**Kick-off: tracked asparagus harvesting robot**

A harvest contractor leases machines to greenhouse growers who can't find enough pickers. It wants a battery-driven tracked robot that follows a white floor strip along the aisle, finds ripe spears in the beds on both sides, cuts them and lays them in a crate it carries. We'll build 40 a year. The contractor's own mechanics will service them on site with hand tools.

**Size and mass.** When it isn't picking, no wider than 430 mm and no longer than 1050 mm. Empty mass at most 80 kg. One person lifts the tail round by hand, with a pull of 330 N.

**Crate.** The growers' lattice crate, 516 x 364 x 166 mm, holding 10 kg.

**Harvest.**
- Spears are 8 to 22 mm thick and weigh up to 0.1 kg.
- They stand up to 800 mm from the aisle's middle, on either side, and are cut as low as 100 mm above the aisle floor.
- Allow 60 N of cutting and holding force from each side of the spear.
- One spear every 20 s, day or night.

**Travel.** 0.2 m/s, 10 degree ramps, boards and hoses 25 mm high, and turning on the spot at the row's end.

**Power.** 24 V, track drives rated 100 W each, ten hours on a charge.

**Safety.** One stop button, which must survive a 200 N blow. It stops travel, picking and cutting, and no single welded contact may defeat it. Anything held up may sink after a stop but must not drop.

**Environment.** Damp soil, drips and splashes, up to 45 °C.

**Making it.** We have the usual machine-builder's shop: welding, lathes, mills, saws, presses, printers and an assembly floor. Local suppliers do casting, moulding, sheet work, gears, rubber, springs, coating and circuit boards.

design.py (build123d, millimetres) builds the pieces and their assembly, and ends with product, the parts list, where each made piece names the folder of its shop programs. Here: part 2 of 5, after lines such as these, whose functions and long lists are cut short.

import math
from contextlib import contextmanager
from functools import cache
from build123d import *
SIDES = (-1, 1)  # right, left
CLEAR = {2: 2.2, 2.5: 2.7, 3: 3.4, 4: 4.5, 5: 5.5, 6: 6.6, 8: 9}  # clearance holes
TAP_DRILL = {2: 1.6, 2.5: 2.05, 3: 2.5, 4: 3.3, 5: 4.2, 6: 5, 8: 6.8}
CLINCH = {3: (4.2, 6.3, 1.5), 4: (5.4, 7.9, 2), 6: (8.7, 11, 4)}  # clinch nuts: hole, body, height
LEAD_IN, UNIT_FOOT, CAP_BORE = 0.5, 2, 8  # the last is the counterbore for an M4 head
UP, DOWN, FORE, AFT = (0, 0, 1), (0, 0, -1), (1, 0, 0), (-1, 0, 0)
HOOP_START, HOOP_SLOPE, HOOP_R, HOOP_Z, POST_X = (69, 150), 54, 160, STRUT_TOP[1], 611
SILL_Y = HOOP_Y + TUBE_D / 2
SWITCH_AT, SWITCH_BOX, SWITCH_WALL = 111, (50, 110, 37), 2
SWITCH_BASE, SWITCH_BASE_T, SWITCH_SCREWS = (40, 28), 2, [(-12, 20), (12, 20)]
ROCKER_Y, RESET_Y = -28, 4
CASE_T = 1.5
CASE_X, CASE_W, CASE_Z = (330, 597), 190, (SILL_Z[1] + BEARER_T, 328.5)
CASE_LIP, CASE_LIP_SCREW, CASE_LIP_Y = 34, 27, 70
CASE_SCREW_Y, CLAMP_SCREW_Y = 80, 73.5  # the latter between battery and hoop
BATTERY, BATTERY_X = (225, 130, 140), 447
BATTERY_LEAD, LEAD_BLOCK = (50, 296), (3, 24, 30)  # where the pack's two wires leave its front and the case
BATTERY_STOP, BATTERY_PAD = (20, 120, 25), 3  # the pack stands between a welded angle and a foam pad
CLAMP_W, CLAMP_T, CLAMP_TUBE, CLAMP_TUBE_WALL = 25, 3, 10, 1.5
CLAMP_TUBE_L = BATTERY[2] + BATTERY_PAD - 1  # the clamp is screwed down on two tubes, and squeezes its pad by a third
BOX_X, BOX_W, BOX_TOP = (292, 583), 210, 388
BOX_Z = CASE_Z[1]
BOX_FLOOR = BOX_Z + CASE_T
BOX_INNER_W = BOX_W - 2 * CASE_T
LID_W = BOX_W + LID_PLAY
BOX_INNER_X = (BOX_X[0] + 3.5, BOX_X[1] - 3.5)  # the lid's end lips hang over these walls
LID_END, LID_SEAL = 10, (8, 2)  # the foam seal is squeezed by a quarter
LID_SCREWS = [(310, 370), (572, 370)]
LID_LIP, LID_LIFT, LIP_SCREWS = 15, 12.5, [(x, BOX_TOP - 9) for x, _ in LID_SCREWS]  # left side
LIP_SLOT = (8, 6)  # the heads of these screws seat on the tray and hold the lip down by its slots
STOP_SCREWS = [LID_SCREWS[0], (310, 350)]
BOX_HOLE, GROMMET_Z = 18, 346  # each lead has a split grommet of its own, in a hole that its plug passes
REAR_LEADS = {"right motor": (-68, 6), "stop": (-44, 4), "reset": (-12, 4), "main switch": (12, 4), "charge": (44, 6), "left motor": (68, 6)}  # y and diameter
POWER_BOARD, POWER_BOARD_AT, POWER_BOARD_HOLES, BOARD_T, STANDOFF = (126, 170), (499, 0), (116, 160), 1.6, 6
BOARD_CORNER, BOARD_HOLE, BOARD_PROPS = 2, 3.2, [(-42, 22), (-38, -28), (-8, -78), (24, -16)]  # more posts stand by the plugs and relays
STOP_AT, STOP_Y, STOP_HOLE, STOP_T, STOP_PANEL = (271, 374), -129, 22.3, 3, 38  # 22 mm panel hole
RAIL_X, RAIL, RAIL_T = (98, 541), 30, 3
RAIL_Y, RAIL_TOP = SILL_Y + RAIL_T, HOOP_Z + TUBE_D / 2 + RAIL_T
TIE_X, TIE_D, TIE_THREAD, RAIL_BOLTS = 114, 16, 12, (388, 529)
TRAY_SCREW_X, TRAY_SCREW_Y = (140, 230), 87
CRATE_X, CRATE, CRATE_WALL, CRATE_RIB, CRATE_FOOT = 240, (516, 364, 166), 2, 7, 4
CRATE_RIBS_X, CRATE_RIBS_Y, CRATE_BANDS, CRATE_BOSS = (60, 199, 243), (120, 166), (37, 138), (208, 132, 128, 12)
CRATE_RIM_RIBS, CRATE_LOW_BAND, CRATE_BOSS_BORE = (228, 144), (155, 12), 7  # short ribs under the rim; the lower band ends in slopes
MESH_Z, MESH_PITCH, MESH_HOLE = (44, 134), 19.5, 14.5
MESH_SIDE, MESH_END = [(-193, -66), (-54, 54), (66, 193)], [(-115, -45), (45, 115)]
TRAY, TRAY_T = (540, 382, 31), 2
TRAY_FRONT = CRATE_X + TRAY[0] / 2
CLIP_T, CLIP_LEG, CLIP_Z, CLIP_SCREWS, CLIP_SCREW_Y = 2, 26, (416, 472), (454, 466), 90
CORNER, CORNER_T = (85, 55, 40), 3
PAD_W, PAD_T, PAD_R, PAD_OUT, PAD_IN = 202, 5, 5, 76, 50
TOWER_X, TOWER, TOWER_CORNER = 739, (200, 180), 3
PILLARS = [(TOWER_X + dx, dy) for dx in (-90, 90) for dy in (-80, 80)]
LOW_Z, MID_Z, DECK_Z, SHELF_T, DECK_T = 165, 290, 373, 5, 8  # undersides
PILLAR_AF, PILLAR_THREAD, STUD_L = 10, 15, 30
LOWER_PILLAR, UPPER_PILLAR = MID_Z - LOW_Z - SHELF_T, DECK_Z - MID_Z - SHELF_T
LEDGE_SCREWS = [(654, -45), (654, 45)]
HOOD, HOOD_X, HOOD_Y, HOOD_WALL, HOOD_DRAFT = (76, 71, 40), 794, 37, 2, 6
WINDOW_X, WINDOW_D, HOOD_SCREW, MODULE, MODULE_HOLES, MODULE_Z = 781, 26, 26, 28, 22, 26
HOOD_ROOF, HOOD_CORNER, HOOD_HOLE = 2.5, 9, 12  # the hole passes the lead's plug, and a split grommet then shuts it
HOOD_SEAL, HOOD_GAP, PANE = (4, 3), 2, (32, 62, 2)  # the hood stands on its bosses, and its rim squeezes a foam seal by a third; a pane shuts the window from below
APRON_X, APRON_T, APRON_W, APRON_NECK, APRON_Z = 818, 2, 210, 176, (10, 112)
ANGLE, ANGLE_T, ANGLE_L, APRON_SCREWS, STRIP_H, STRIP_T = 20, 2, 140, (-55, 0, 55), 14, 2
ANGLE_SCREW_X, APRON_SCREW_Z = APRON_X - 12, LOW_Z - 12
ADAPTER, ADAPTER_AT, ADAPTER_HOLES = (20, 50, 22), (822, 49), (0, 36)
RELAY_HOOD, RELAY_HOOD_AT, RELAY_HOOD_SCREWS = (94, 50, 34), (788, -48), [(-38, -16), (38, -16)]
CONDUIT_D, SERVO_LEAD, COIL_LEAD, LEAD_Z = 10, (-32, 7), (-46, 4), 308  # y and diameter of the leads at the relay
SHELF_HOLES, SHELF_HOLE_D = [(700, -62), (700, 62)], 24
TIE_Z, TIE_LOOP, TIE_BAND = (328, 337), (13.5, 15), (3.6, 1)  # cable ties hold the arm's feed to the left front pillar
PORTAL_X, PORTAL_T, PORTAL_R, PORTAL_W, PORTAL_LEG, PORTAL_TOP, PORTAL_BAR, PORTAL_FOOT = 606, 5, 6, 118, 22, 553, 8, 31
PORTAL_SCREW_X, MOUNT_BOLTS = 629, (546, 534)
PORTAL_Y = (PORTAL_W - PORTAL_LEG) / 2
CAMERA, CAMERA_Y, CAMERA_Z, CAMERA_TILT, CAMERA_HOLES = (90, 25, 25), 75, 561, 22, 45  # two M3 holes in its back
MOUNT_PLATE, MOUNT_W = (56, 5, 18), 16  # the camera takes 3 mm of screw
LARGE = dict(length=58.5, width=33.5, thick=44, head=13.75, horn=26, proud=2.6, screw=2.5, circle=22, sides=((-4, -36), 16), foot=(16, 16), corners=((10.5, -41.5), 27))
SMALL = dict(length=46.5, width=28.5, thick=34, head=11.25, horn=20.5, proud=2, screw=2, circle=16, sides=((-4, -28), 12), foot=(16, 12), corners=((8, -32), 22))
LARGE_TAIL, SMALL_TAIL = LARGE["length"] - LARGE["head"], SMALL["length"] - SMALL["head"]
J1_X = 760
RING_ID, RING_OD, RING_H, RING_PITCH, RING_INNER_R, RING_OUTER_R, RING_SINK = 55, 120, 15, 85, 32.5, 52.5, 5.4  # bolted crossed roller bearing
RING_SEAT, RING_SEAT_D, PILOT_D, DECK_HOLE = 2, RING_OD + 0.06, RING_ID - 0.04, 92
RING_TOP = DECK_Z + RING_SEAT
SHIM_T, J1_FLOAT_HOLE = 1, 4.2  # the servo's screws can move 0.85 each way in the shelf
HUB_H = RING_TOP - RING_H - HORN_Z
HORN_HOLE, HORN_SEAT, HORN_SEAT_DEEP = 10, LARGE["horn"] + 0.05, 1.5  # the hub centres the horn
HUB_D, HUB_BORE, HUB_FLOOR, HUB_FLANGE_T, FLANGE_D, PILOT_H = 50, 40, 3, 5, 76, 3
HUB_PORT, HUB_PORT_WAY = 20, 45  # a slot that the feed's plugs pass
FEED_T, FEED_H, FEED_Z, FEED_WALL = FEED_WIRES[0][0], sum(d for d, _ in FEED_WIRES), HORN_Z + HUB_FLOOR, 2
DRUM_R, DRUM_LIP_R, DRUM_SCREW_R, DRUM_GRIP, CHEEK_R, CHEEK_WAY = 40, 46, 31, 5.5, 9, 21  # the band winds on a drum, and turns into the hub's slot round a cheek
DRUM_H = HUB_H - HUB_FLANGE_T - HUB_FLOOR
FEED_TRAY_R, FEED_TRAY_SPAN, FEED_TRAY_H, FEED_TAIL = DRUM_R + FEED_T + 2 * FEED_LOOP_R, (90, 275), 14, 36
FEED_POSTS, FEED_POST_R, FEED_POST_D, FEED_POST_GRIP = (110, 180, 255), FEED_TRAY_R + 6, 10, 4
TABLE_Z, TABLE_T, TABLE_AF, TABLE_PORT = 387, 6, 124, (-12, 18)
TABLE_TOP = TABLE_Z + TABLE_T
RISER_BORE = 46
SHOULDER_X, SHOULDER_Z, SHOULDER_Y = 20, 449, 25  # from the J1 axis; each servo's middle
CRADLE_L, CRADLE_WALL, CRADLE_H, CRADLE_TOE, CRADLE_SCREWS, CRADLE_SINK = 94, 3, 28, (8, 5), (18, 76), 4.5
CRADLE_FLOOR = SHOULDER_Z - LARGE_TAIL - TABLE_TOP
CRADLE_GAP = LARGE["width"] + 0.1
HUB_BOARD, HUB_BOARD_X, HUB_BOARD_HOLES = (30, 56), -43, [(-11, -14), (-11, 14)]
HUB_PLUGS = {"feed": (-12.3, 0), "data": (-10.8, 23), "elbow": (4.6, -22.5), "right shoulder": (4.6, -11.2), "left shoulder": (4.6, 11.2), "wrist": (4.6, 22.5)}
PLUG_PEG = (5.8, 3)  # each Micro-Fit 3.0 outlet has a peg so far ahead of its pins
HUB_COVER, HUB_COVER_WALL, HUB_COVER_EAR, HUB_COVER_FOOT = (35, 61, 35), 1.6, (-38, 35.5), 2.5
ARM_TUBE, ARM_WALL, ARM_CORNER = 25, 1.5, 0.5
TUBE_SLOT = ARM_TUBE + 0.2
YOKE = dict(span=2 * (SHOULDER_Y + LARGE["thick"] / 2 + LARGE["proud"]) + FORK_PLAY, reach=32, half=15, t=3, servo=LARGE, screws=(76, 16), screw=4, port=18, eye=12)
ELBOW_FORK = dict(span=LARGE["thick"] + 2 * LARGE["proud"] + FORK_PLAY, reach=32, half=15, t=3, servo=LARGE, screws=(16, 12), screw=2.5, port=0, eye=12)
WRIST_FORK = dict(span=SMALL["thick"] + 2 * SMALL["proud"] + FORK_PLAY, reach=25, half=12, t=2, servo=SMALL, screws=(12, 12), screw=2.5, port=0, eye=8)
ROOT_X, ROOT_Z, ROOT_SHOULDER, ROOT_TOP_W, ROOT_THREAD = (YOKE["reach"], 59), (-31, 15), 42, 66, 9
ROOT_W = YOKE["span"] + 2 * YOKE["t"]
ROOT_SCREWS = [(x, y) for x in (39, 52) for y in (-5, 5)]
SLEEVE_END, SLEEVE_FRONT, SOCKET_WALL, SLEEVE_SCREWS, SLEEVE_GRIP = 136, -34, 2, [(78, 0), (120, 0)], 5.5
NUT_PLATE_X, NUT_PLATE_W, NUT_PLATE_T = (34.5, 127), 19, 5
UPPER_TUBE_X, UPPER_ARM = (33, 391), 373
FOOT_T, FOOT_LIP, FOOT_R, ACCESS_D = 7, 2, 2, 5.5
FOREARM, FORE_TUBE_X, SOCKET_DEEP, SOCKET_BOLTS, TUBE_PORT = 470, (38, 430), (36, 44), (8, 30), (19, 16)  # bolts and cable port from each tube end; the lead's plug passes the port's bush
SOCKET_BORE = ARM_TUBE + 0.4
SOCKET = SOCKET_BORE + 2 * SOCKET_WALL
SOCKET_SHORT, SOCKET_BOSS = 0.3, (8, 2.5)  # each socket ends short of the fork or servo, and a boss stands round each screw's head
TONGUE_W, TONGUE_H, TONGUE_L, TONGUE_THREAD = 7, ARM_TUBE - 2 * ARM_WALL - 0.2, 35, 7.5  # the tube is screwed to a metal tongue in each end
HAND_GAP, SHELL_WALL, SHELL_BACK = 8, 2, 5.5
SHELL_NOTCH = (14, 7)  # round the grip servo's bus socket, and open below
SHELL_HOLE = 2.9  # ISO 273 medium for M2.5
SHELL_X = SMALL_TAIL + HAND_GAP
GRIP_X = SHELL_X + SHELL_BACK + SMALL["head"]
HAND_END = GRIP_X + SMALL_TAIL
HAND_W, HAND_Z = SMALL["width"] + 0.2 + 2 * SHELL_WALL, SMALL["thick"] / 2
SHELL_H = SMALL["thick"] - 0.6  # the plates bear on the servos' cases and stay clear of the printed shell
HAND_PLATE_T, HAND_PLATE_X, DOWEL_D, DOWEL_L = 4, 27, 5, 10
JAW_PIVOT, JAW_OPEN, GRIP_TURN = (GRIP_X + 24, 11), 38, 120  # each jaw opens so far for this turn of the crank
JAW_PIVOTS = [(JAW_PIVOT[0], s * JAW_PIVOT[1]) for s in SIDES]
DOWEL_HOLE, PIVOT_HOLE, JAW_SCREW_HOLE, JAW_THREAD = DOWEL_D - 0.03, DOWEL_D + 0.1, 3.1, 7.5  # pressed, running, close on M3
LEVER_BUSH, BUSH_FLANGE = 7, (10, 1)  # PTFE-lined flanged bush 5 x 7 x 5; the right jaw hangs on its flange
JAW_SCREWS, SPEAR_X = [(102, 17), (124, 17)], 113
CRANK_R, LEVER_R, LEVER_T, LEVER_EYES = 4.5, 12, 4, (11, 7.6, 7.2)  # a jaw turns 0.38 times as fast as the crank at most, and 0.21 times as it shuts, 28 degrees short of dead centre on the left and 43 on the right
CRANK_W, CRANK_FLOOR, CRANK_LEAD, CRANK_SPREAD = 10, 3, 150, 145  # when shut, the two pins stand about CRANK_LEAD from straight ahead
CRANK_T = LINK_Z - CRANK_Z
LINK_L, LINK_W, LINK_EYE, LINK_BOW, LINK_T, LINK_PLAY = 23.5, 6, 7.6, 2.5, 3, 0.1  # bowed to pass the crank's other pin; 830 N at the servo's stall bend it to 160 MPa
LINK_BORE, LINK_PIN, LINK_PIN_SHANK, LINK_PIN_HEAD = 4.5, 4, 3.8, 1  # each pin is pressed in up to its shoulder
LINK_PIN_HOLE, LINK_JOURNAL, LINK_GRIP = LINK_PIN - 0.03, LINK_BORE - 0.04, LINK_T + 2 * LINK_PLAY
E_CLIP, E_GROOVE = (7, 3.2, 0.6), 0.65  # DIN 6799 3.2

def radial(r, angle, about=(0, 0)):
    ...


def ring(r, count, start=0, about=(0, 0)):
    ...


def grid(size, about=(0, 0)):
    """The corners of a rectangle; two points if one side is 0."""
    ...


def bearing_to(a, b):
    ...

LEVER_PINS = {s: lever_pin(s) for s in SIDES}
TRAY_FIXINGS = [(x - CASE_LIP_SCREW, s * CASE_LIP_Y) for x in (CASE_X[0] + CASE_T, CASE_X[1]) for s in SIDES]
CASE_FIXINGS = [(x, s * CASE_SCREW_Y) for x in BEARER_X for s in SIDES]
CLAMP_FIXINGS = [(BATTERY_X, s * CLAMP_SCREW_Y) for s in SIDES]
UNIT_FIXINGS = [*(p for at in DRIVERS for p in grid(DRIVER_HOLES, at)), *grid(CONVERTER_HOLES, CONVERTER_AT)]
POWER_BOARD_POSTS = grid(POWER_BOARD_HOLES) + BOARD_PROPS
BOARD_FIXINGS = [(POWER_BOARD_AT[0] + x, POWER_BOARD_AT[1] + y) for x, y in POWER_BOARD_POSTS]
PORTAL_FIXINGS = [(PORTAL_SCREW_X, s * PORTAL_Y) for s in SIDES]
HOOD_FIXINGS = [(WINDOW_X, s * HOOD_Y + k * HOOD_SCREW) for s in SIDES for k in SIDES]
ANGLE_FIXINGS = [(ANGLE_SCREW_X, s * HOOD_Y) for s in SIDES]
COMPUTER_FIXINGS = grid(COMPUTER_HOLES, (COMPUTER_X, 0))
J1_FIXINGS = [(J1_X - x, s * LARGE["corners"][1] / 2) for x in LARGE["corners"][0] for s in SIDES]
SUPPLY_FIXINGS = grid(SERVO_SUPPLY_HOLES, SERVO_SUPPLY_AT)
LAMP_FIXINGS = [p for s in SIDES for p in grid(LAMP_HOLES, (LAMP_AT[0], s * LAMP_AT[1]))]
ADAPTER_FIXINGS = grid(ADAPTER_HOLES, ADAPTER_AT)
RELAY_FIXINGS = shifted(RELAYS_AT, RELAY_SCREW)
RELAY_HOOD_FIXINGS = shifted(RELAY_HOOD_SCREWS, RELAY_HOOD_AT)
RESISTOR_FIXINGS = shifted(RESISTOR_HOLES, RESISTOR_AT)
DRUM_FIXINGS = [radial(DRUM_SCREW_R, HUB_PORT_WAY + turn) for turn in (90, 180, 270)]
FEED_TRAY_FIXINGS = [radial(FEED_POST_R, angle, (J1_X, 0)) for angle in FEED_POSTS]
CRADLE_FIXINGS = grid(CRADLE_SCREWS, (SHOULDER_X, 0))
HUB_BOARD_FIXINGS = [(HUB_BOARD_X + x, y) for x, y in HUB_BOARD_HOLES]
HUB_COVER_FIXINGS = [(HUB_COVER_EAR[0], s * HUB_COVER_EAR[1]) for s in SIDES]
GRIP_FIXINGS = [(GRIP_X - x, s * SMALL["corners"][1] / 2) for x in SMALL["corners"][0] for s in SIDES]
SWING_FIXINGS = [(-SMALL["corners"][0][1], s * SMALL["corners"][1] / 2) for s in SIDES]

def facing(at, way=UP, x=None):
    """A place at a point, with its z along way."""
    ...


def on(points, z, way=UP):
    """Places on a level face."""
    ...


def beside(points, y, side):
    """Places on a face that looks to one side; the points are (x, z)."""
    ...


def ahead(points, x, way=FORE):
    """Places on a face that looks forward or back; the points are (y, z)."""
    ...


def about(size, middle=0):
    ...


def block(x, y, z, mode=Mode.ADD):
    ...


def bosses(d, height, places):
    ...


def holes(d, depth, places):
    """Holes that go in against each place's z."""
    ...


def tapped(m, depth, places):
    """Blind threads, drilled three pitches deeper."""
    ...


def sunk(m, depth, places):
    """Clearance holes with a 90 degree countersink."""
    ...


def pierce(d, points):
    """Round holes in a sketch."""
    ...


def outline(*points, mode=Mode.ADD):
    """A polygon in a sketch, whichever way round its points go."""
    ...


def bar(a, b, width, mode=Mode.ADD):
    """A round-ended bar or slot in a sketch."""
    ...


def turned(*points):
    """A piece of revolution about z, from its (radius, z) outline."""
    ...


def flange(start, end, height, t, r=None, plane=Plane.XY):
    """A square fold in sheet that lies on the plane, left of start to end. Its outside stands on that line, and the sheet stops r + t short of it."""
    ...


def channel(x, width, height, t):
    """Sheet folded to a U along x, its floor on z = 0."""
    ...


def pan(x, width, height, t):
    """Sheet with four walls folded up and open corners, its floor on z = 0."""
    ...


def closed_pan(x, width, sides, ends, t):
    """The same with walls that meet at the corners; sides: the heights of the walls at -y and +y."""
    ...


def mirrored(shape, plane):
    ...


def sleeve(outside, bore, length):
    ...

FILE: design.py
def make_switch_box():
    length, width, height = SWITCH_BOX
    with BuildPart() as box:
        block(about(length), about(width), (0, height))
        fillet(box.edges().filter_by(Axis.Z) + box.edges().group_by(Axis.Z)[-1], 1.5)
        block(about(length - 2 * SWITCH_WALL), about(width - 2 * SWITCH_WALL), (0, height - SWITCH_WALL), Mode.SUBTRACT)
        holes(CLEAR[3], width, beside(SWITCH_SCREWS, width / 2, 1))
        block(about(19.2), about(12.9, ROCKER_Y), (0, height), Mode.SUBTRACT)  # main switch
        holes(7.2, SWITCH_WALL, on([(0, RESET_Y)], height))
        holes(12, SWITCH_WALL, ahead([(0, 22)], -length / 2, AFT))  # cable
    return box.part


# ================================================================ battery case and control box

def make_battery_case():
    with BuildPart() as case:
        add(channel(CASE_X, CASE_W, CASE_Z[1] - CASE_Z[0], CASE_T))
        holes(CLINCH[6][0], CASE_T, on(CASE_FIXINGS + CLAMP_FIXINGS, CASE_T))
    return case.part


def make_case_end():
    """Lies with its outside on z = 0, x down from the top edge; the lip carries the control tray."""
    half, height = CASE_W / 2 - CASE_T - 0.1, CASE_Z[1] - CASE_Z[0] - CASE_T
    with BuildPart() as end:
        with BuildSketch() as wall:
            outline((2 * CASE_T, -half), (height, -half), (height, half), (2 * CASE_T, half))
            fillet(wall.vertices().group_by(Axis.X)[-1], CASE_T + 0.5)
            pierce(BOX_HOLE, [(CASE_Z[1] - BATTERY_LEAD[1], -BATTERY_LEAD[0])])
        extrude(amount=CASE_T)
        add(flange((0, half), (0, -half), CASE_LIP, CASE_T))
        holes(CLINCH[4][0], CASE_T, ahead([(s * CASE_LIP_Y, CASE_LIP_SCREW) for s in SIDES], 0, AFT))
    return end.part


def make_battery_clamp():
    with BuildPart() as clamp:
        with BuildSketch():
            RectangleRounded(CLAMP_W, 2 * CLAMP_SCREW_Y + 20, 4)
            pierce(CLEAR[6], grid((0, 2 * CLAMP_SCREW_Y)))
        extrude(amount=CLAMP_T)
    return clamp.part


def make_clamp_tube():
    return sleeve(CLAMP_TUBE, CLAMP_TUBE - 2 * CLAMP_TUBE_WALL, CLAMP_TUBE_L)


def make_battery_stop():
    foot, width, height = BATTERY_STOP
    with BuildPart() as stop:
        block((2 * CASE_T, foot), about(width), (0, CASE_T))
        add(flange((0, width / 2), (0, -width / 2), height, CASE_T))
    return stop.part


def foam_strip(width, length, t):
    with BuildPart() as strip:
        with BuildSketch():
            RectangleRounded(width, length, 0.5)
        extrude(amount=t)
    return strip.part


def make_battery_pad():
    return foam_strip(CLAMP_W, BATTERY[1], BATTERY_PAD)


def make_lid_seal():
    return foam_strip(LID_SEAL[0], LID_W - 4 * CASE_T, LID_SEAL[1])


def make_control_tray():
    """Its corner seams are welded; the four reliefs in the floor stay open as drains. The side walls end below the lid's folds."""
    wall = BOX_TOP - BOX_Z - 2 * CASE_T
    with BuildPart() as tray:
        add(closed_pan(BOX_INNER_X, BOX_INNER_W, (wall - 1, wall - 1), wall, CASE_T))
        holes(CLEAR[4], CASE_T, on(TRAY_FIXINGS, CASE_T))
        holes(CLINCH[3][0], CASE_T, on(UNIT_FIXINGS + BOARD_FIXINGS, CASE_T))
        holes(BOX_HOLE, BOX_X[1] - BOX_X[0], ahead([(y, GROMMET_Z - BOX_Z) for y, _ in REAR_LEADS.values()], BOX_X[1]))  # through both ends
        for s, m, screws in zip(SIDES, (4, 3), (LID_SCREWS + STOP_SCREWS[1:], LIP_SCREWS)):
            holes(CLINCH[m][0], CASE_T, beside([(x, z - BOX_Z) for x, z in screws], s * BOX_INNER_W / 2, s))
    return tray.part


def make_control_lid():
    """Drawn upside down. It laps all four walls of the tray; its lip on the robot's left is short, so that it lifts a little and slides out under the hoops."""
    with BuildPart() as lid:
        add(closed_pan(BOX_X, LID_W, (LID_LIP, BOX_TOP - BOX_FLOOR), LID_END, CASE_T))
        holes(CLEAR[4], CASE_T, beside([(x, BOX_TOP - z) for x, z in LID_SCREWS + STOP_SCREWS[1:]], LID_W / 2, 1))
        with BuildSketch(Plane.XZ.offset(LID_W / 2)):
            with Locations(*((x, BOX_TOP - z) for x, z in LIP_SCREWS)):
                SlotOverall(*LIP_SLOT)
        extrude(amount=-CASE_T, mode=Mode.SUBTRACT)
    return lid.part


def make_stop_bracket():
    """A Z from the lid's side out to the stop button's panel; drawn as seen from the right, its foot on z = 0."""
    web, rise = BOX_X[0] + 2, -STOP_Y - BOX_W / 2
    low, high, edge = STOP_SCREWS[1][1] - 8, STOP_AT[1] + STOP_PANEL / 2, STOP_AT[1] - STOP_PANEL / 2
    with BuildPart() as bracket:
        block((web + 2 * STOP_T, STOP_SCREWS[0][0] + 8), (low, high), (0, STOP_T))
        add(flange((web, high), (web, low), rise - 2 * STOP_T, STOP_T))
        add(flange((web + STOP_T, -high), (web + STOP_T, -low), 2 * STOP_T + 1, STOP_T, plane=Plane(origin=(0, 0, rise), x_dir=FORE, z_dir=DOWN)))
        with BuildSketch(Plane.XY.offset(rise - STOP_T)):
            outline((web - STOP_T, low), (web - STOP_T, high), (STOP_AT[0], high), (STOP_AT[0], edge), (web - 10, edge), (web - 10, low))
            with Locations(STOP_AT):
                Circle(STOP_PANEL / 2)
            pierce(STOP_HOLE, [STOP_AT])
        extrude(amount=STOP_T)
        holes(CLEAR[4], STOP_T, on(STOP_SCREWS, STOP_T))
    return bracket.part


def bare_board(size, fixings, pegs=()):
    with BuildPart() as board:
        with BuildSketch():
            RectangleRounded(*size, BOARD_CORNER)
            pierce(BOARD_HOLE, fixings)
            if pegs:
                pierce(PLUG_PEG[1], pegs)
        extrude(amount=BOARD_T)
    return board.part


def make_power_board():
    return bare_board(POWER_BOARD, POWER_BOARD_POSTS)


def make_hub_board():
    return bare_board(HUB_BOARD, HUB_BOARD_HOLES, [(x + PLUG_PEG[0], y) for x, y in HUB_PLUGS.values() if x > 0])


# ================================================================ tray

def angle_bar(length, size, t):
    """An equal angle along x, its corner on the axis and its legs toward +y and +z."""
    with BuildPart() as angle:
        with BuildSketch(Plane.YZ.offset(length[0])):
            outline((0, 0), (size, 0), (size, t), (t, t), (t, size), (0, size))
        extrude(amount=length[1] - length[0])
    return angle.part


def rail(top, side):
    """top and side: the holes in the leg along y and in the leg along z."""
    with BuildPart() as piece:
        add(angle_bar(RAIL_X, RAIL, RAIL_T))
        holes(CLEAR[5], RAIL_T, on(top, 0, DOWN) + beside(side, 0, -1))
    return piece.part


RAIL_TRAY_HOLES = [(x, RAIL_Y - TRAY_SCREW_Y) for x in TRAY_SCREW_X]
RAIL_HOOP_HOLES = [(x, RAIL_TOP - HOOP_Z) for x in (TIE_X, *RAIL_BOLTS)]


def make_left_rail():
    return rail(RAIL_TRAY_HOLES, RAIL_HOOP_HOLES)


def make_right_rail():
    return rail(RAIL_HOOP_HOLES, RAIL_TRAY_HOLES)


def make_rail_tie():
    with BuildPart() as tie:
        Cylinder(TIE_D / 2, 2 * SILL_Y)
        tapped(5, TIE_THREAD, [facing((0, 0, s * SILL_Y), (0, 0, s)) for s in SIDES])
    return tie.part


def make_tray():
    with BuildPart() as tray:
        add(pan(about(TRAY[0], CRATE_X), TRAY[1], TRAY[2], TRAY_T))
        holes(CLEAR[5], TRAY_T, on([(x, s * TRAY_SCREW_Y) for x in TRAY_SCREW_X for s in SIDES], TRAY_T))
        holes(10, TRAY_T, on(grid((TRAY[0] - 100, TRAY[1] - 80), (CRATE_X, 0)), TRAY_T))  # drains
        holes(CLEAR[4], TRAY_T, ahead([(s * CLIP_SCREW_Y, z - RAIL_TOP) for s in SIDES for z in CLIP_SCREWS], TRAY_FRONT))
    return tray.part


@cache
def make_left_tray_clip():
    """Ties the tray's front wall to the rail; drawn as seen from the right."""
    fold, face = TRAY_FRONT + 2 * CLIP_T, RAIL_Y + CLIP_T
    with BuildPart() as clip:
        with BuildSketch() as side:
            outline((fold, CLIP_Z[0]), (RAIL_X[1], CLIP_Z[0]), (RAIL_X[1], RAIL_TOP + 4), (fold + 10, RAIL_TOP + 4), (fold + 10, CLIP_Z[1]), (fold, CLIP_Z[1]))
            fillet(side.vertices().filter_by(lambda v: v.X > fold + 1), 3)
            pierce(CLEAR[5], [(RAIL_BOLTS[1], HOOP_Z)])
        extrude(amount=CLIP_T)
        add(flange((TRAY_FRONT, CLIP_Z[1]), (TRAY_FRONT, RAIL_TOP + 4), CLIP_LEG, CLIP_T))
        holes(CLEAR[4], CLIP_T, ahead([(z, face - CLIP_SCREW_Y) for z in CLIP_SCREWS], TRAY_FRONT, AFT))
    return clip.part


def make_right_tray_clip():
    return mirrored(make_left_tray_clip(), Plane.XY)


def make_corner_guard():
    with BuildPart() as guard:
        with BuildSketch() as plan:
            outline((-CORNER[0], 0), (0, 0), (0, CORNER[1]), (CORNER_T, CORNER[1]), (CORNER_T, -CORNER_T), (-CORNER[0], -CORNER_T))
            fillet(plan.vertices().sort_by_distance((CORNER_T, -CORNER_T))[0], CORNER_T + 2)
        extrude(amount=CORNER[2] / 2, both=True)
        chamfer([e for f in guard.faces().filter_by(Axis.Z) for e in f.edges()], 0.8)
    return guard.part


def make_rim_pad():
    """Foam over the crate's front rim, which the hand passes with each spear."""
    with BuildPart() as pad:
        with BuildSketch(Plane.XZ):
            Circle(PAD_R + PAD_T)
            Circle(PAD_R, mode=Mode.SUBTRACT)
            Rectangle(4 * PAD_R + 2 * PAD_T, 2 * PAD_R + PAD_T, align=(Align.CENTER, Align.MAX), mode=Mode.SUBTRACT)
            for s, drop in ((1, PAD_OUT), (-1, PAD_IN)):
                with Locations((s * (PAD_R + PAD_T / 2), 0)):
                    Rectangle(PAD_T, drop, align=(Align.CENTER, Align.MAX))
        extrude(amount=PAD_W / 2, both=True)
    return pad.part


def lattice(panels, span):
    """Diamond holes that fill the panels."""
    rows = round((span[1] - span[0]) / MESH_PITCH) + 1
    found = []
    for a, b in panels:
        middle, columns = ((a + b) / 2, sum(span) / 2), round((b - a) / MESH_PITCH) + 1
        with BuildSketch() as panel:
            with Locations(middle):
                with GridLocations(MESH_PITCH, MESH_PITCH, columns, rows):
                    RegularPolygon(MESH_HOLE / 2, 4)
                with GridLocations(MESH_PITCH, MESH_PITCH, columns - 1, rows - 1):
                    RegularPolygon(MESH_HOLE / 2, 4)
                Rectangle(b - a, span[1] - span[0], mode=Mode.INTERSECT)
        found += panel.faces().filter_by(lambda f: f.area > 8)
    return Sketch(found)


def make_crate():
    length, width, height = CRATE
    inner = (length - 2 * CRATE_RIB, width - 2 * CRATE_RIB)
    side, end = lattice(MESH_SIDE, MESH_Z), lattice(MESH_END, MESH_Z)
    with BuildPart() as crate:
        with BuildSketch():
            RectangleRounded(*inner, 8)
        extrude(amount=height)
        low, high = CRATE_BANDS
        with BuildSketch(*(Plane.XY.offset(z) for z in (high, height - CRATE_WALL))):
            RectangleRounded(length, width, 12)
        extrude(amount=CRATE_WALL)
        block(about(length), about(2 * CRATE_RIBS_Y[0]), (low, low + CRATE_WALL))
        with BuildSketch(Plane.XZ):
            level, drop = CRATE_LOW_BAND
            half = [(level, low + CRATE_WALL), (level + drop + CRATE_WALL, low - drop), (level + drop - 1, low - drop), (level - 1, low)]
            outline(*half, *((-x, z) for x, z in half[::-1]))
        extrude(amount=width / 2, both=True)
        for s in SIDES:
            block(about(3, s * CRATE_RIM_RIBS[0]), about(width), (high, height))
            block(about(length), about(3, s * CRATE_RIM_RIBS[1]), (high, height))
        with BuildSketch():  # upright ribs
            with Locations(*((s * x, 0) for x in CRATE_RIBS_X for s in SIDES)):
                Rectangle(3, width)
            with Locations(*((0, s * y) for y in CRATE_RIBS_Y for s in SIDES)):
                Rectangle(length, 3)
        extrude(amount=height)
        x, y, z, d = CRATE_BOSS
        eyes = [at for s in SIDES for at in beside([(-x, z), (x, z)], s * inner[1] / 2, s) + ahead([(-y, z), (y, z)], s * inner[0] / 2, (s, 0, 0))]
        bosses(d, CRATE_RIB - 2, eyes)
        holes(CRATE_BOSS_BORE, CRATE_RIB - 2, [at * Pos(0, 0, CRATE_RIB - 2) for at in eyes])
        with BuildSketch(Plane.XY.offset(CRATE_FOOT + CRATE_WALL)):
            RectangleRounded(inner[0] - 2 * CRATE_WALL, inner[1] - 2 * CRATE_WALL, 6)
        extrude(amount=height, mode=Mode.SUBTRACT)
        block(about(inner[0] - 8), about(inner[1] - 8), (0, CRATE_FOOT), Mode.SUBTRACT)
        with BuildSketch():  # slotted floor
            with GridLocations(60, 26, 8, 12):
                Rectangle(48, 7)
        extrude(amount=CRATE_FOOT + CRATE_WALL, mode=Mode.SUBTRACT)
        extrude(Plane.XZ * side, amount=width, both=True, mode=Mode.SUBTRACT)
        extrude(Plane.YZ * end, amount=length, both=True, mode=Mode.SUBTRACT)
    return crate.part


# ================================================================ tower

def tower_plan():
    with Locations((TOWER_X, 0)):
        RectangleRounded(*TOWER, TOWER_CORNER)
    pierce(CLEAR[6], PILLARS)


def make_lower_shelf():
    with BuildPart() as shelf:
        with BuildSketch():
            tower_plan()
            pierce(CLEAR[6], LEDGE_SCREWS)
            pierce(WINDOW_D, grid((0, 2 * HOOD_Y), (WINDOW_X, 0)))
            pierce(CLEAR[4], COMPUTER_FIXINGS)
            pierce(CLEAR[3], HOOD_FIXINGS)
            pierce(4, ANGLE_FIXINGS)
        extrude(amount=SHELF_T)
    return shelf.part


def make_middle_shelf():
    with BuildPart() as shelf:
        with BuildSketch():
            tower_plan()
            pierce(SHELF_HOLE_D, SHELF_HOLES)
            pierce(J1_FLOAT_HOLE, J1_FIXINGS)
            pierce(CLEAR[3], LAMP_FIXINGS + ADAPTER_FIXINGS + RELAY_HOOD_FIXINGS)
            pierce(3, SUPPLY_FIXINGS + RELAY_FIXINGS)
            pierce(2, RESISTOR_FIXINGS)
        extrude(amount=SHELF_T)
    return shelf.part


def make_deck():
    with BuildPart() as deck:
        with BuildSketch():
            tower_plan()
            pierce(CLEAR[6], LEDGE_SCREWS)
            pierce(DECK_HOLE, [(J1_X, 0)])
            pierce(5, ring(RING_OUTER_R, 8, about=(J1_X, 0)))
            pierce(3, FEED_TRAY_FIXINGS)
        extrude(amount=DECK_T)
        holes(RING_SEAT_D, RING_SEAT, on([(J1_X, 0)], 0, DOWN))  # centres the bearing
    return deck.part


def pillar(length):
    with BuildPart() as piece:
        with BuildSketch():
            RegularPolygon(PILLAR_AF / 2, 6, major_radius=False)
        extrude(amount=length)
        tapped(6, PILLAR_THREAD, [facing((0, 0, 0), DOWN), facing((0, 0, length))])
    return piece.part


def make_lower_pillar():
    return pillar(LOWER_PILLAR)


def make_upper_pillar():
    return pillar(UPPER_PILLAR)


def drafted_hood(size, rim=0):
    """Open below, with its walls ending so far above z = 0."""
    length, width, height = size
    with BuildPart() as hood:
        with BuildSketch():
            RectangleRounded(length, width, HOOD_CORNER)
        extrude(amount=height, taper=HOOD_DRAFT)
        fillet(hood.edges().group_by(Axis.Z)[-1], 4)
        with BuildSketch():
            RectangleRounded(length - 2 * HOOD_WALL, width - 2 * HOOD_WALL, HOOD_CORNER - HOOD_WALL)
        extrude(amount=height - HOOD_ROOF, taper=HOOD_DRAFT, mode=Mode.SUBTRACT)
        block(about(length), about(width), (-1, rim), Mode.SUBTRACT)
    return hood.part


def make_sensor_hood():
    """Keeps water, dirt and daylight off the strip camera or its lamp."""
    height, window = HOOD[2], (WINDOW_X - HOOD_X, 0)
    with BuildPart() as hood:
        add(drafted_hood(HOOD, HOOD_GAP))
        bosses(8, height - 1, on(grid((0, 2 * HOOD_SCREW), window), 0))
        holes(2.3, 11, on(grid((0, 2 * HOOD_SCREW), window), 0, DOWN))
        bosses(5.5, height - MODULE_Z - 1, on(grid((MODULE_HOLES, 0), window), MODULE_Z))
        holes(1.7, 7, on(grid((MODULE_HOLES, 0), window), MODULE_Z, DOWN))
        holes(HOOD_HOLE, HOOD_ROOF, on([window], height))
    return hood.part


def make_hood_seal():
    """Closed-cell foam."""
    width, t = HOOD_SEAL
    with BuildPart() as seal:
        with BuildSketch():
            for out, mode in ((0.5, Mode.ADD), (0.5 - width, Mode.SUBTRACT)):
                RectangleRounded(HOOD[0] + 2 * out, HOOD[1] + 2 * out, HOOD_CORNER + out, mode=mode)
        extrude(amount=t)
    return seal.part


def make_window_pane():
    """Bedded in silicone under the shelf, where it can be wiped."""
    with BuildPart() as pane:
        with BuildSketch():
            RectangleRounded(PANE[0], PANE[1], 4)
            pierce(CLEAR[3], grid((0, 2 * HOOD_SCREW)))
        extrude(amount=PANE[2])
    return pane.part


def make_relay_hood():
    """Covers both servo relays and their resistor; it drops over their leads and the conduit."""
    (length, width, height), (x, y), level = RELAY_HOOD, RELAY_HOOD_AT, LEAD_Z - MID_Z - SHELF_T
    with BuildPart() as hood:
        add(drafted_hood(RELAY_HOOD))
        with BuildSketch(Plane.YZ):
            for at, d in (SERVO_LEAD, COIL_LEAD):
                bar((at - y, -d), (at - y, level), d + 0.6)
        extrude(amount=-length, mode=Mode.SUBTRACT)
        with BuildSketch(Plane.XZ):
            bar((ADAPTER_AT[0] - x, -CONDUIT_D), (ADAPTER_AT[0] - x, level), CONDUIT_D + 0.6)
        extrude(amount=-width, mode=Mode.SUBTRACT)
        bosses(7, height - 1, on(RELAY_HOOD_SCREWS, 0))
        holes(2.3, 11, on(RELAY_HOOD_SCREWS, 0, DOWN))
    return hood.part


ANGLE_HOLES = on([(y, APRON_X - x) for x, y in ANGLE_FIXINGS], 0, DOWN) + beside([(y, LOW_Z - APRON_SCREW_Z) for y in APRON_SCREWS], 0, -1)


def make_apron_angle():
    with BuildPart() as angle:
        add(angle_bar(about(ANGLE_L), ANGLE, ANGLE_T))
        holes(CLEAR[4], ANGLE_T, ANGLE_HOLES)
    return angle.part


def make_apron():
    half = [(APRON_W / 2, APRON_Z[0]), (APRON_W / 2, APRON_Z[1]), (APRON_NECK / 2, APRON_Z[1] + 12), (APRON_NECK / 2, LOW_Z - 1)]
    with BuildPart() as apron:
        with BuildSketch() as face:
            outline(*half, *((-y, z) for y, z in half[::-1]))
            fillet(face.vertices(), 5)
            pierce(CLEAR[4], [(y, APRON_SCREW_Z) for y in APRON_SCREWS])
        extrude(amount=APRON_T)
    return apron.part


def make_apron_strip():
    with BuildPart() as strip:
        with BuildSketch():
            RectangleRounded(ANGLE_L, STRIP_H, 2)
            pierce(CLEAR[4], [(y, 0) for y in APRON_SCREWS])
        extrude(amount=STRIP_T)
    return strip.part


def make_camera_portal():
    """Lies with its rear face on z = 0, x across the robot and y up from its foot."""
    top = PORTAL_TOP - DECK_Z
    with BuildPart() as portal:
        with BuildSketch() as face:
            with Locations((0, PORTAL_R + PORTAL_T)):
                Rectangle(PORTAL_W, top - PORTAL_R - PORTAL_T, align=(Align.CENTER, Align.MIN))
            fillet(face.vertices().group_by(Axis.Y)[-1], 2)
            with Locations((0, 24)):
                RectangleRounded(PORTAL_W - 2 * PORTAL_LEG, top - PORTAL_BAR - 24, 3, align=(Align.CENTER, Align.MIN), mode=Mode.SUBTRACT)
            pierce(CLEAR[4], [(s * PORTAL_Y, z - DECK_Z) for s in SIDES for z in MOUNT_BOLTS])
        extrude(amount=PORTAL_T)
        add(flange((-PORTAL_W / 2, 0), (PORTAL_W / 2, 0), PORTAL_FOOT, PORTAL_T, PORTAL_R))
        holes(CLEAR[5], PORTAL_T, beside([(y, x - PORTAL_X) for x, y in PORTAL_FIXINGS], 0, -1))
    return portal.part


def make_camera_mount():
    """A slotted block on the portal's corner, with a tilted plate for the camera's back; its origin is the camera's middle."""
    back, leg = CAMERA[1] / 2, CAMERA_Y - PORTAL_Y
    tilt = Rot(CAMERA_TILT, 0, 0)
    low, high = (radial(k * MOUNT_PLATE[2] / 2, CAMERA_TILT + 90, radial(back + 1, CAMERA_TILT)) for k in SIDES)
    foot = MOUNT_BOLTS[1] - CAMERA_Z - 6
    with BuildPart() as mount:
        with BuildSketch(Plane.YZ):
            outline(high, low, (leg - 8, low[1] - 6), (leg - 8, foot), (leg + 8, foot), (leg + 8, 0))
        extrude(amount=MOUNT_W / 2, both=True)
        with Locations(tilt * Pos(0, back + MOUNT_PLATE[1] / 2, 0)):
            Box(*MOUNT_PLATE)
        block(about(PORTAL_T + 0.2), (CAMERA_Y - PORTAL_W / 2 - 0.3, leg + 8), (foot, PORTAL_TOP - CAMERA_Z), Mode.SUBTRACT)
        holes(CLEAR[4], MOUNT_W, ahead([(leg, z - CAMERA_Z) for z in MOUNT_BOLTS], MOUNT_W / 2))
        holes(CLEAR[3], MOUNT_PLATE[1], [tilt * at for at in beside(grid((CAMERA_HOLES, 0)), back + MOUNT_PLATE[1], 1)])
    return mount.part


# ================================================================ arm base

def make_servo_shim():
    """Picked from sheet of 0.7 to 1.3 and slid in last, under the J1 servo as it hangs from the hub, so that the horn has no end load."""
    with BuildPart() as shim:
        with BuildSketch():
            with Locations((J1_X + LARGE["length"] / 2 - LARGE["head"], 0)):
                RectangleRounded(LARGE["length"] + 2, LARGE["width"] + 2, 2)
            pierce(CLEAR[2.5], J1_FIXINGS)
        extrude(amount=SHIM_T)
    return shim.part

def make_drive_hub():
    """Centres the J1 horn in the bearing's inner ring and joins the two; the arm's feed leaves by the slot in its side."""
    seat, pilot, flange_z, top = HORN_SEAT / 2, PILOT_D / 2, HUB_H - HUB_FLANGE_T, HUB_H + PILOT_H
    with BuildPart() as hub:
        add(turned((HORN_HOLE / 2, 0), (seat, 0), (seat, LEAD_IN - HORN_SEAT_DEEP), (seat + LEAD_IN, -HORN_SEAT_DEEP), (HUB_D / 2, -HORN_SEAT_DEEP), (HUB_D / 2, flange_z), (FLANGE_D / 2, flange_z), (FLANGE_D / 2, HUB_H),
                   (pilot, HUB_H), (pilot, top - LEAD_IN), (pilot - LEAD_IN, top), (HUB_BORE / 2, top), (HUB_BORE / 2, HUB_FLOOR), (HORN_HOLE / 2, HUB_FLOOR)))
        holes(CLEAR[2.5], HUB_FLOOR, on(ring(LARGE["circle"] / 2, 8), HUB_FLOOR))
        holes(CLEAR[5], HUB_FLANGE_T, on(ring(RING_INNER_R, 4), HUB_H))
        holes(3, HUB_FLANGE_T, on(DRUM_FIXINGS, HUB_H))
        with BuildSketch(Plane.XY.offset(HUB_FLOOR)):
            bar((0, 0), radial(FLANGE_D, HUB_PORT_WAY), HUB_PORT)
        extrude(amount=top, mode=Mode.SUBTRACT)
    return hub.part


CHEEK_AT = radial(DRUM_R - CHEEK_R, CHEEK_WAY)  # along and across the hub's slot
BAND_Y = CHEEK_AT[1] - CHEEK_R - FEED_T / 2  # the band's middle in the slot


def make_feed_drum():
    """Turns with the hub, whose slot lies along x. It covers the screw heads, carries the band on its lip and leads it in clear of the slot's edges; a tie holds the band to the cheek."""
    bore, screws = HUB_D + 0.5, [radial(DRUM_SCREW_R, bearing_to((0, 0), p) - HUB_PORT_WAY) for p in DRUM_FIXINGS]
    with BuildPart() as drum:
        with BuildSketch():
            Circle(DRUM_R)
            outline((0, 0), (0, -HUB_PORT / 2), (2 * DRUM_R, -HUB_PORT / 2), radial(2 * DRUM_R, CHEEK_WAY), mode=Mode.SUBTRACT)
            with Locations(CHEEK_AT):
                Circle(CHEEK_R)
        extrude(amount=DRUM_H)
        bosses(2 * DRUM_LIP_R, FEED_WALL, on([(0, 0)], 0, DOWN))
        block((0, DRUM_LIP_R), (-HUB_PORT / 2, BAND_Y - FEED_T / 2), (-FEED_WALL, 0), Mode.SUBTRACT)
        holes(bore, DRUM_H + FEED_WALL, on([(0, 0)], DRUM_H))
        holes(CAP_HEAD[5] + 1, DRUM_H + FEED_WALL, on(ring(RING_INNER_R, 4, -HUB_PORT_WAY), DRUM_H))
        holes(CLEAR[3], DRUM_H, on(screws, DRUM_H))
        holes(CAP_HEAD[3] + 1, DRUM_H + FEED_WALL - DRUM_GRIP, on(screws, -FEED_WALL, DOWN))
        web = BAND_Y + FEED_T / 2 + FEED_WALL
        block(about(TIE_BAND[0] + 0.6, CHEEK_AT[0]), (web, web + 2 * TIE_BAND[1]), (-FEED_WALL, DRUM_H), Mode.SUBTRACT)
    return drum.part


def make_feed_tray():
    """Hangs from the deck, about the J1 axis. The band is tied to its tail, lies along its wall, and rolls its loop on its floor."""
    outside, top = FEED_TRAY_R + FEED_WALL, DECK_Z - FEED_Z
    posts = [radial(FEED_POST_R, angle) for angle in FEED_POSTS]
    with BuildPart() as tray:
        with BuildSketch(Plane(origin=(0, 0, 0), x_dir=radial(1, FEED_TRAY_SPAN[0]), z_dir=radial(1, FEED_TRAY_SPAN[0] - 90))):
            outline((DRUM_LIP_R + 1, -FEED_WALL), (outside, -FEED_WALL), (outside, FEED_TRAY_H), (FEED_TRAY_R, FEED_TRAY_H), (FEED_TRAY_R, 0), (DRUM_LIP_R + 1, 0))
        revolve(axis=Axis.Z, revolution_arc=FEED_TRAY_SPAN[1] - FEED_TRAY_SPAN[0])
        block((0, FEED_TAIL), (FEED_TRAY_R - FEED_T, outside), (-FEED_WALL, 0))
        block((0, FEED_TAIL), (FEED_TRAY_R, outside), (0, FEED_H))
        bosses(FEED_POST_D, top + FEED_WALL, on(posts, -FEED_WALL))
        holes(CLEAR[3], FEED_POST_GRIP, on(posts, top))
        holes(CAP_HEAD[3] + 1, top + FEED_WALL - FEED_POST_GRIP, on(posts, -FEED_WALL, DOWN))
    return tray.part


def make_table_riser():
    pilot, top = PILOT_D / 2, TABLE_Z - RING_TOP
    with BuildPart() as riser:
        add(turned((RISER_BORE / 2, -PILOT_H), (pilot - LEAD_IN, -PILOT_H), (pilot, LEAD_IN - PILOT_H), (pilot, 0), (FLANGE_D / 2, 0), (FLANGE_D / 2, top), (RISER_BORE / 2, top)))
        holes(CLEAR[5], top, on(ring(RING_INNER_R, 4, 45), top))
    return riser.part


def make_turntable():
    with BuildPart() as table:
        with BuildSketch() as plan:
            RegularPolygon(TABLE_AF / 2, 8, major_radius=False, rotation=22.5)
            fillet(plan.vertices(), 4)
            pierce(TABLE_PORT[1], [(TABLE_PORT[0], 0)])
            pierce(4, CRADLE_FIXINGS)
            pierce(3, HUB_BOARD_FIXINGS + HUB_COVER_FIXINGS)
        extrude(amount=TABLE_T)
        sunk(5, TABLE_T, on(ring(RING_INNER_R, 4, 45), TABLE_T))
    return table.part


CRADLE_SERVO_HOLES = [(s * SHOULDER_Y + k * LARGE["sides"][1] / 2, SHOULDER_Z + LARGE["sides"][0][1] - TABLE_TOP) for s in SIDES for k in SIDES]


def make_shoulder_cradle():
    half = CRADLE_GAP / 2 + CRADLE_WALL
    with BuildPart() as cradle:
        block((-half, half), about(CRADLE_L), (0, CRADLE_H))
        block((half, half + CRADLE_TOE[0]), about(CRADLE_L), (0, CRADLE_TOE[1]))
        block(about(CRADLE_GAP), about(CRADLE_L), (CRADLE_FLOOR, CRADLE_H), Mode.SUBTRACT)
        holes(CLEAR[4], CRADLE_FLOOR, on(grid(CRADLE_SCREWS), CRADLE_FLOOR))
        holes(CAP_BORE, CRADLE_SINK, on(grid(CRADLE_SCREWS), CRADLE_FLOOR))
        holes(CLEAR[2.5], 2 * half, ahead(CRADLE_SERVO_HOLES, half))
    return cradle.part


def make_hub_cover():
    """A rounded rain hood over the hub board, open toward the shoulder."""
    length, width, height = HUB_COVER
    front = length - TABLE_AF / 2 + 1

    def dome(less):
        with BuildPart() as solid:
            block((front - length + less, front), about(width - 2 * less), (0, height - less))
            fillet(solid.edges().group_by(Axis.Z)[-1].group_by(Axis.X)[0], 15 - less)
            fillet(solid.edges().filter_by(lambda e: abs(e.center().Y) > 1 and e.center().Z > 1 and e.center().X < front - 1), 4 - less)
        return solid.part

    with BuildPart() as cover:
        add(dome(0))
        with BuildSketch():
            bar(*HUB_COVER_FIXINGS, 10)
        extrude(amount=HUB_COVER_FOOT)
        add(dome(HUB_COVER_WALL), mode=Mode.SUBTRACT)
        holes(CLEAR[3], HUB_COVER_FOOT, on(HUB_COVER_FIXINGS, HUB_COVER_FOOT))
    return cover.part


# ================================================================ arm

def horn_screws(size):
    return ring(size["servo"]["circle"] / 2, 8 if size["servo"] is LARGE else 4)


def fork(size):
    """Folded sheet over a servo's horn and idler: the axis is y, the back stands at x = reach."""
    reach, half, t = size["reach"], size["half"], size["t"]
    outer = size["span"] / 2 + t
    with BuildPart() as piece:
        add(facing((reach, 0, 0), AFT, UP) * channel(about(2 * half), 2 * outer, reach + half, t))
        with BuildSketch(Plane.XZ):
            bar((0, 0), (2 * reach, 0), 2 * half)
            pierce(size["eye"], [(0, 0)])
            pierce(CLEAR[size["servo"]["screw"]], horn_screws(size))
            if size["servo"] is LARGE:
                bar((18, -6), (18, 6), 5, Mode.SUBTRACT)
        extrude(amount=outer + 1, both=True, mode=Mode.INTERSECT)
        holes(CLEAR[size["screw"]], t, ahead(grid(size["screws"]), reach))
        if size["port"]:
            holes(size["port"], t, ahead([(0, 0)], reach))
    return piece.part


def make_shoulder_yoke():
    return fork(YOKE)


def make_elbow_fork():
    return fork(ELBOW_FORK)


def make_wrist_fork():
    return fork(WRIST_FORK)


def root_plan():
    half = [(ROOT_X[0], ROOT_W / 2), (ROOT_SHOULDER, ROOT_W / 2), (ROOT_X[1], ROOT_TOP_W / 2)]
    return [*half, *((x, -y) for x, y in half[::-1])]


def make_arm_root():
    """The upper tube is drawn into the slot in its back."""
    with BuildPart() as root:
        with BuildSketch(Plane.XY.offset(ROOT_Z[0])):
            outline(*root_plan())
        extrude(amount=ROOT_Z[1] - ROOT_Z[0])
        block(ROOT_X, about(TUBE_SLOT), (-ARM_TUBE / 2, ROOT_Z[1]), Mode.SUBTRACT)
        holes(CLEAR[4], -ROOT_Z[0], on(ROOT_SCREWS, 0))
        holes(4, ROOT_THREAD, ahead(grid(YOKE["screws"]), ROOT_X[0], AFT))
        holes(TAP_DRILL[4], ROOT_X[1] - ROOT_X[0], ahead(grid(YOKE["screws"]), ROOT_X[0], AFT))  # drilled out through the slopes
    return root.part


def make_nut_plate():
    with BuildPart() as plate:
        with BuildSketch():
            with Locations((sum(NUT_PLATE_X) / 2, 0)):
                RectangleRounded(NUT_PLATE_X[1] - NUT_PLATE_X[0], NUT_PLATE_W, 2)
            pierce(4, ROOT_SCREWS + SLEEVE_SCREWS)
        extrude(amount=NUT_PLATE_T)
    return plate.part


def make_arm_sleeve():
    """Braces the upper tube against the root."""
    with BuildPart() as piece:
        block((ROOT_X[1], SLEEVE_END), about(SOCKET), (SLEEVE_FRONT, SOCKET / 2))
        fillet(piece.edges().filter_by(Axis.X), 2)
        block((ROOT_X[1], SLEEVE_END), about(SOCKET_BORE), (-ARM_TUBE / 2, SOCKET_BORE / 2), Mode.SUBTRACT)
        holes(CLEAR[4], -SLEEVE_FRONT, on(SLEEVE_SCREWS, 0))
        holes(CAP_BORE, -SLEEVE_FRONT - ARM_TUBE / 2 - SLEEVE_GRIP, on(SLEEVE_SCREWS, SLEEVE_FRONT, DOWN))
    return piece.part


def square_tube(x):
    with BuildPart() as tube:
        with BuildSketch(Plane.YZ.offset(x[0])):
            RectangleRounded(ARM_TUBE, ARM_TUBE, ARM_CORNER)
            Rectangle(ARM_TUBE - 2 * ARM_WALL, ARM_TUBE - 2 * ARM_WALL, mode=Mode.SUBTRACT)
        extrude(amount=x[1] - x[0])
    return tube.part


FOOT_FIXINGS = grid(LARGE["foot"], (UPPER_ARM, 0))
FORE_BOLTS = [FORE_TUBE_X[0] + x for x in SOCKET_BOLTS] + [FORE_TUBE_X[1] - x for x in SOCKET_BOLTS]
FORE_PORTS = [FORE_TUBE_X[0] + TUBE_PORT[0], FORE_TUBE_X[1] - TUBE_PORT[0]]


def make_upper_tube():
    with BuildPart() as tube:
        add(square_tube(UPPER_TUBE_X))
        holes(CLEAR[4], ARM_WALL, on(ROOT_SCREWS + SLEEVE_SCREWS, -ARM_TUBE / 2, DOWN))
        holes(CLEAR[2.5], ARM_WALL, on(FOOT_FIXINGS, -ARM_TUBE / 2, DOWN))
        holes(ACCESS_D, ARM_WALL, on(FOOT_FIXINGS, ARM_TUBE / 2))  # for the driver
    return tube.part


def make_elbow_foot():
    """Stands the elbow servo on the upper tube, which lies in its groove."""
    with BuildPart() as foot:
        with BuildSketch():
            RectangleRounded(LARGE["width"], LARGE["thick"], FOOT_R)
            pierce(CLEAR[2.5], grid(LARGE["foot"]))
        extrude(amount=FOOT_T + FOOT_LIP)
        block(about(LARGE["width"]), about(TUBE_SLOT), (FOOT_T, FOOT_T + FOOT_LIP), Mode.SUBTRACT)
    return foot.part


def make_forearm_tube():
    with BuildPart() as tube:
        add(square_tube(FORE_TUBE_X))
        holes(CLEAR[3], ARM_TUBE, on([(x, 0) for x in FORE_BOLTS], ARM_TUBE / 2))
        holes(TUBE_PORT[1], ARM_WALL, beside([(x, 0) for x in FORE_PORTS], ARM_TUBE / 2, 1))
    return tube.part


def tongue(head):
    """Stands in one end of the forearm tube, along z from the head on which the tube stops. Screws draw two of the tube's walls on to its edges."""
    with BuildPart() as piece:
        block(about(TONGUE_H), about(TONGUE_W), (0, TONGUE_L))
        chamfer(piece.edges().group_by(Axis.Z)[-1], LEAD_IN)
        block(about(ARM_TUBE), about(ARM_TUBE), (-head, 0))
        tapped(3, TONGUE_THREAD, TONGUE_HOLES)
        holes(TUBE_PORT[1] - 2, TONGUE_W, TONGUE_PORT)  # room to turn the lead's plug
    return piece.part


TONGUE_HOLES = [at for s in SIDES for at in ahead([(0, z) for z in SOCKET_BOLTS], s * TONGUE_H / 2, (s, 0, 0))]
TONGUE_PORT = beside([(0, TUBE_PORT[0])], TONGUE_W / 2, 1)
ELBOW_HEAD, WRIST_HEAD = FORE_TUBE_X[0] - ELBOW_FORK["reach"], FOREARM - SMALL_TAIL - FORE_TUBE_X[1]
ELBOW_HEAD_HOLES, WRIST_HEAD_HOLES = grid(ELBOW_FORK["screws"][::-1]), grid(SMALL["foot"])


def make_elbow_tongue():
    with BuildPart() as piece:
        add(tongue(ELBOW_HEAD))
        holes(2.5, ELBOW_HEAD, on(ELBOW_HEAD_HOLES, 0))
    return piece.part


def make_wrist_tongue():
    with BuildPart() as piece:
        add(tongue(WRIST_HEAD))
        holes(CLEAR[2.5], WRIST_HEAD, on(WRIST_HEAD_HOLES, 0))
    return piece.part


def tube_socket(floor, way, deep, head, width):
    """Covers one end of the forearm tube, which stops at floor and leaves along way, and the tongue's head. It carries no load: the screws' heads and the cable's bush keep it in place."""
    mouth, end = floor + way * deep, floor - way * (head - SOCKET_SHORT)
    screws = [at for s in SIDES for at in on([(floor + way * x, 0) for x in SOCKET_BOLTS], s * SOCKET / 2, (0, 0, s))]
    with BuildPart() as socket:
        block((end, mouth), about(SOCKET), about(SOCKET))
        fillet(socket.edges().filter_by(Axis.X), 1.5)
        with BuildSketch():  # flares to the width of the fork or servo
            half = [(end, width / 2), (end + way * 3, width / 2), (floor + way * 5, SOCKET / 2)]
            outline(*half, *((x, -y) for x, y in half[::-1]))
        extrude(amount=SOCKET / 2 - 1.5, both=True)
        for x in SOCKET_BOLTS:  # bands
            block(about(8, floor + way * x), about(SOCKET + 1), about(SOCKET + 1))
        with Locations(*screws):
            Cone(SOCKET_BOSS[0] / 2 + 1, SOCKET_BOSS[0] / 2, SOCKET_BOSS[1], align=(Align.CENTER, Align.CENTER, Align.MIN))
        block((end, mouth), about(SOCKET_BORE), about(SOCKET_BORE), Mode.SUBTRACT)
        chamfer(socket.faces().filter_by(Axis.X).sort_by(Axis.X)[-1 if way > 0 else 0].inner_wires()[0].edges(), LEAD_IN)
        holes(CAP_HEAD[3] + 0.4, SOCKET_BOSS[1] + SOCKET_WALL, [at * Pos(0, 0, SOCKET_BOSS[1]) for at in screws])
        port = beside([(floor + way * TUBE_PORT[0], 0)], SOCKET / 2, 1)
        holes(TUBE_PORT[1], SOCKET_WALL, port)
        with Locations(*port):
            Cylinder(TUBE_PORT[1] / 2 + 1.2, 1, align=(Align.CENTER, Align.CENTER, Align.MIN), mode=Mode.SUBTRACT)  # seat of the bush's collar
    return socket.part


def make_forearm_socket():
    return tube_socket(FORE_TUBE_X[0], 1, SOCKET_DEEP[0], ELBOW_HEAD, ELBOW_FORK["span"] - 6)


def make_wrist_socket():
    return tube_socket(FORE_TUBE_X[1], -1, SOCKET_DEEP[1], WRIST_HEAD, SMALL["thick"])


# ================================================================ hand

SHELL_SCREWS = [(GRIP_X - x, s * SMALL["sides"][1] / 2) for x in SMALL["sides"][0] for s in SIDES]


def make_hand_shell():
    with BuildPart() as shell:
        block((SHELL_X, HAND_END), about(HAND_W), about(SHELL_H))
        fillet(shell.edges().filter_by(Axis.Z), 1)
        block((SHELL_X + SHELL_BACK, HAND_END), about(HAND_W - 2 * SHELL_WALL), about(SHELL_H), Mode.SUBTRACT)
        holes(SHELL_HOLE, HAND_W, beside(SHELL_SCREWS, HAND_W / 2, 1))
        x, _, z = socket_at(SMALL)
        block(about(SHELL_NOTCH[0], GRIP_X - x), (0, HAND_W), (-HAND_Z, z + SHELL_NOTCH[1] / 2), Mode.SUBTRACT)
    return shell.part


def make_hand_plate():
    """Above and below: ties the grip servo to the swing servo, and carries the jaws' pivot pins."""
    with BuildPart() as plate:
        with BuildSketch():
            with Locations(((HAND_PLATE_X + HAND_END) / 2, 0)):
                RectangleRounded(HAND_END - HAND_PLATE_X, HAND_W, 3)
            pierce(SMALL["horn"] + 0.7, [(GRIP_X, 0)])
            pierce(DOWEL_HOLE, JAW_PIVOTS)
        extrude(amount=HAND_PLATE_T)
        sunk(2.5, HAND_PLATE_T, on(GRIP_FIXINGS + SWING_FIXINGS, HAND_PLATE_T))
    return plate.part


HORN_CLOCK = 22.5  # the grip horn's holes lie either side of the crank's middle
CRANK_SCREWS = [radial(SMALL["circle"] / 2, turn + s * HORN_CLOCK) for turn in (0, 180) for s in SIDES]
CRANK_HOLES = [radial(CRANK_R, s * CRANK_SPREAD / 2) for s in SIDES]


def make_grip_crank():
    with BuildPart() as crank:
        with BuildSketch():
            Circle(SMALL["horn"] / 2)
            pierce(LINK_PIN_HOLE, CRANK_HOLES)
            pierce(CLEAR[2], CRANK_SCREWS)
        extrude(amount=CRANK_T)
        for s in SIDES:
            block((s * CRANK_W / 2, s * SMALL["horn"]), about(SMALL["horn"]), (CRANK_FLOOR, CRANK_T), Mode.SUBTRACT)
    return crank.part


def make_grip_link():
    eyes = [(0, 0), (LINK_L, 0)]
    with BuildPart() as link:
        with BuildSketch():
            with BuildLine() as bow:
                SagittaArc(*eyes, LINK_BOW)
            SlotArc(bow.line.edge(), LINK_W)
            with Locations(*eyes):
                Circle(LINK_EYE / 2)
            pierce(LINK_BORE, eyes)
        extrude(amount=LINK_T)
    return link.part


def make_link_pin():
    """Its shoulder is on z = 0."""
    shank, r, groove, top = LINK_PIN / 2, LINK_JOURNAL / 2, E_CLIP[1] / 2, LINK_GRIP + E_GROOVE
    return turned((0, -LINK_PIN_SHANK), (shank - 0.3, -LINK_PIN_SHANK), (shank, 0.3 - LINK_PIN_SHANK), (shank, 0), (r, 0), (r, LINK_GRIP), (groove, LINK_GRIP), (groove, top), (r, top), (r, top + LINK_PIN_HEAD), (0, top + LINK_PIN_HEAD))


def jaw_side(points, side):
    return [(x, side * y) for x, y in points]


def jaw_lever(side):
    """Its eyes take the pivot, the link's pin and the jaw's two screws."""
    pivot, first, last = jaw_side([JAW_PIVOT, *JAW_SCREWS], side)
    eyes = list(zip((pivot, LEVER_PINS[side], first), LEVER_EYES))
    with BuildPart() as lever:
        with BuildSketch():
            corners = []
            for (a, d), (b, e) in zip(eyes, eyes[1:] + eyes[:1]):
                normal = bearing_to(a, b) + 90 - math.degrees(math.asin((d - e) / 2 / math.dist(a, b)))
                corners += [radial(d / 2, normal, a), radial(e / 2, normal, b)]
                with Locations(a):
                    Circle(d / 2)
            outline(*corners)
            bar(first, last, LEVER_EYES[2])
            pierce(LEVER_BUSH, [pivot])
            pierce(LINK_PIN_HOLE, [LEVER_PINS[side]])
            pierce(JAW_SCREW_HOLE, [first, last])
        extrude(amount=LEVER_T)
    return lever.part


def make_left_lever():
    return jaw_lever(1)


def make_right_lever():
    return jaw_lever(-1)
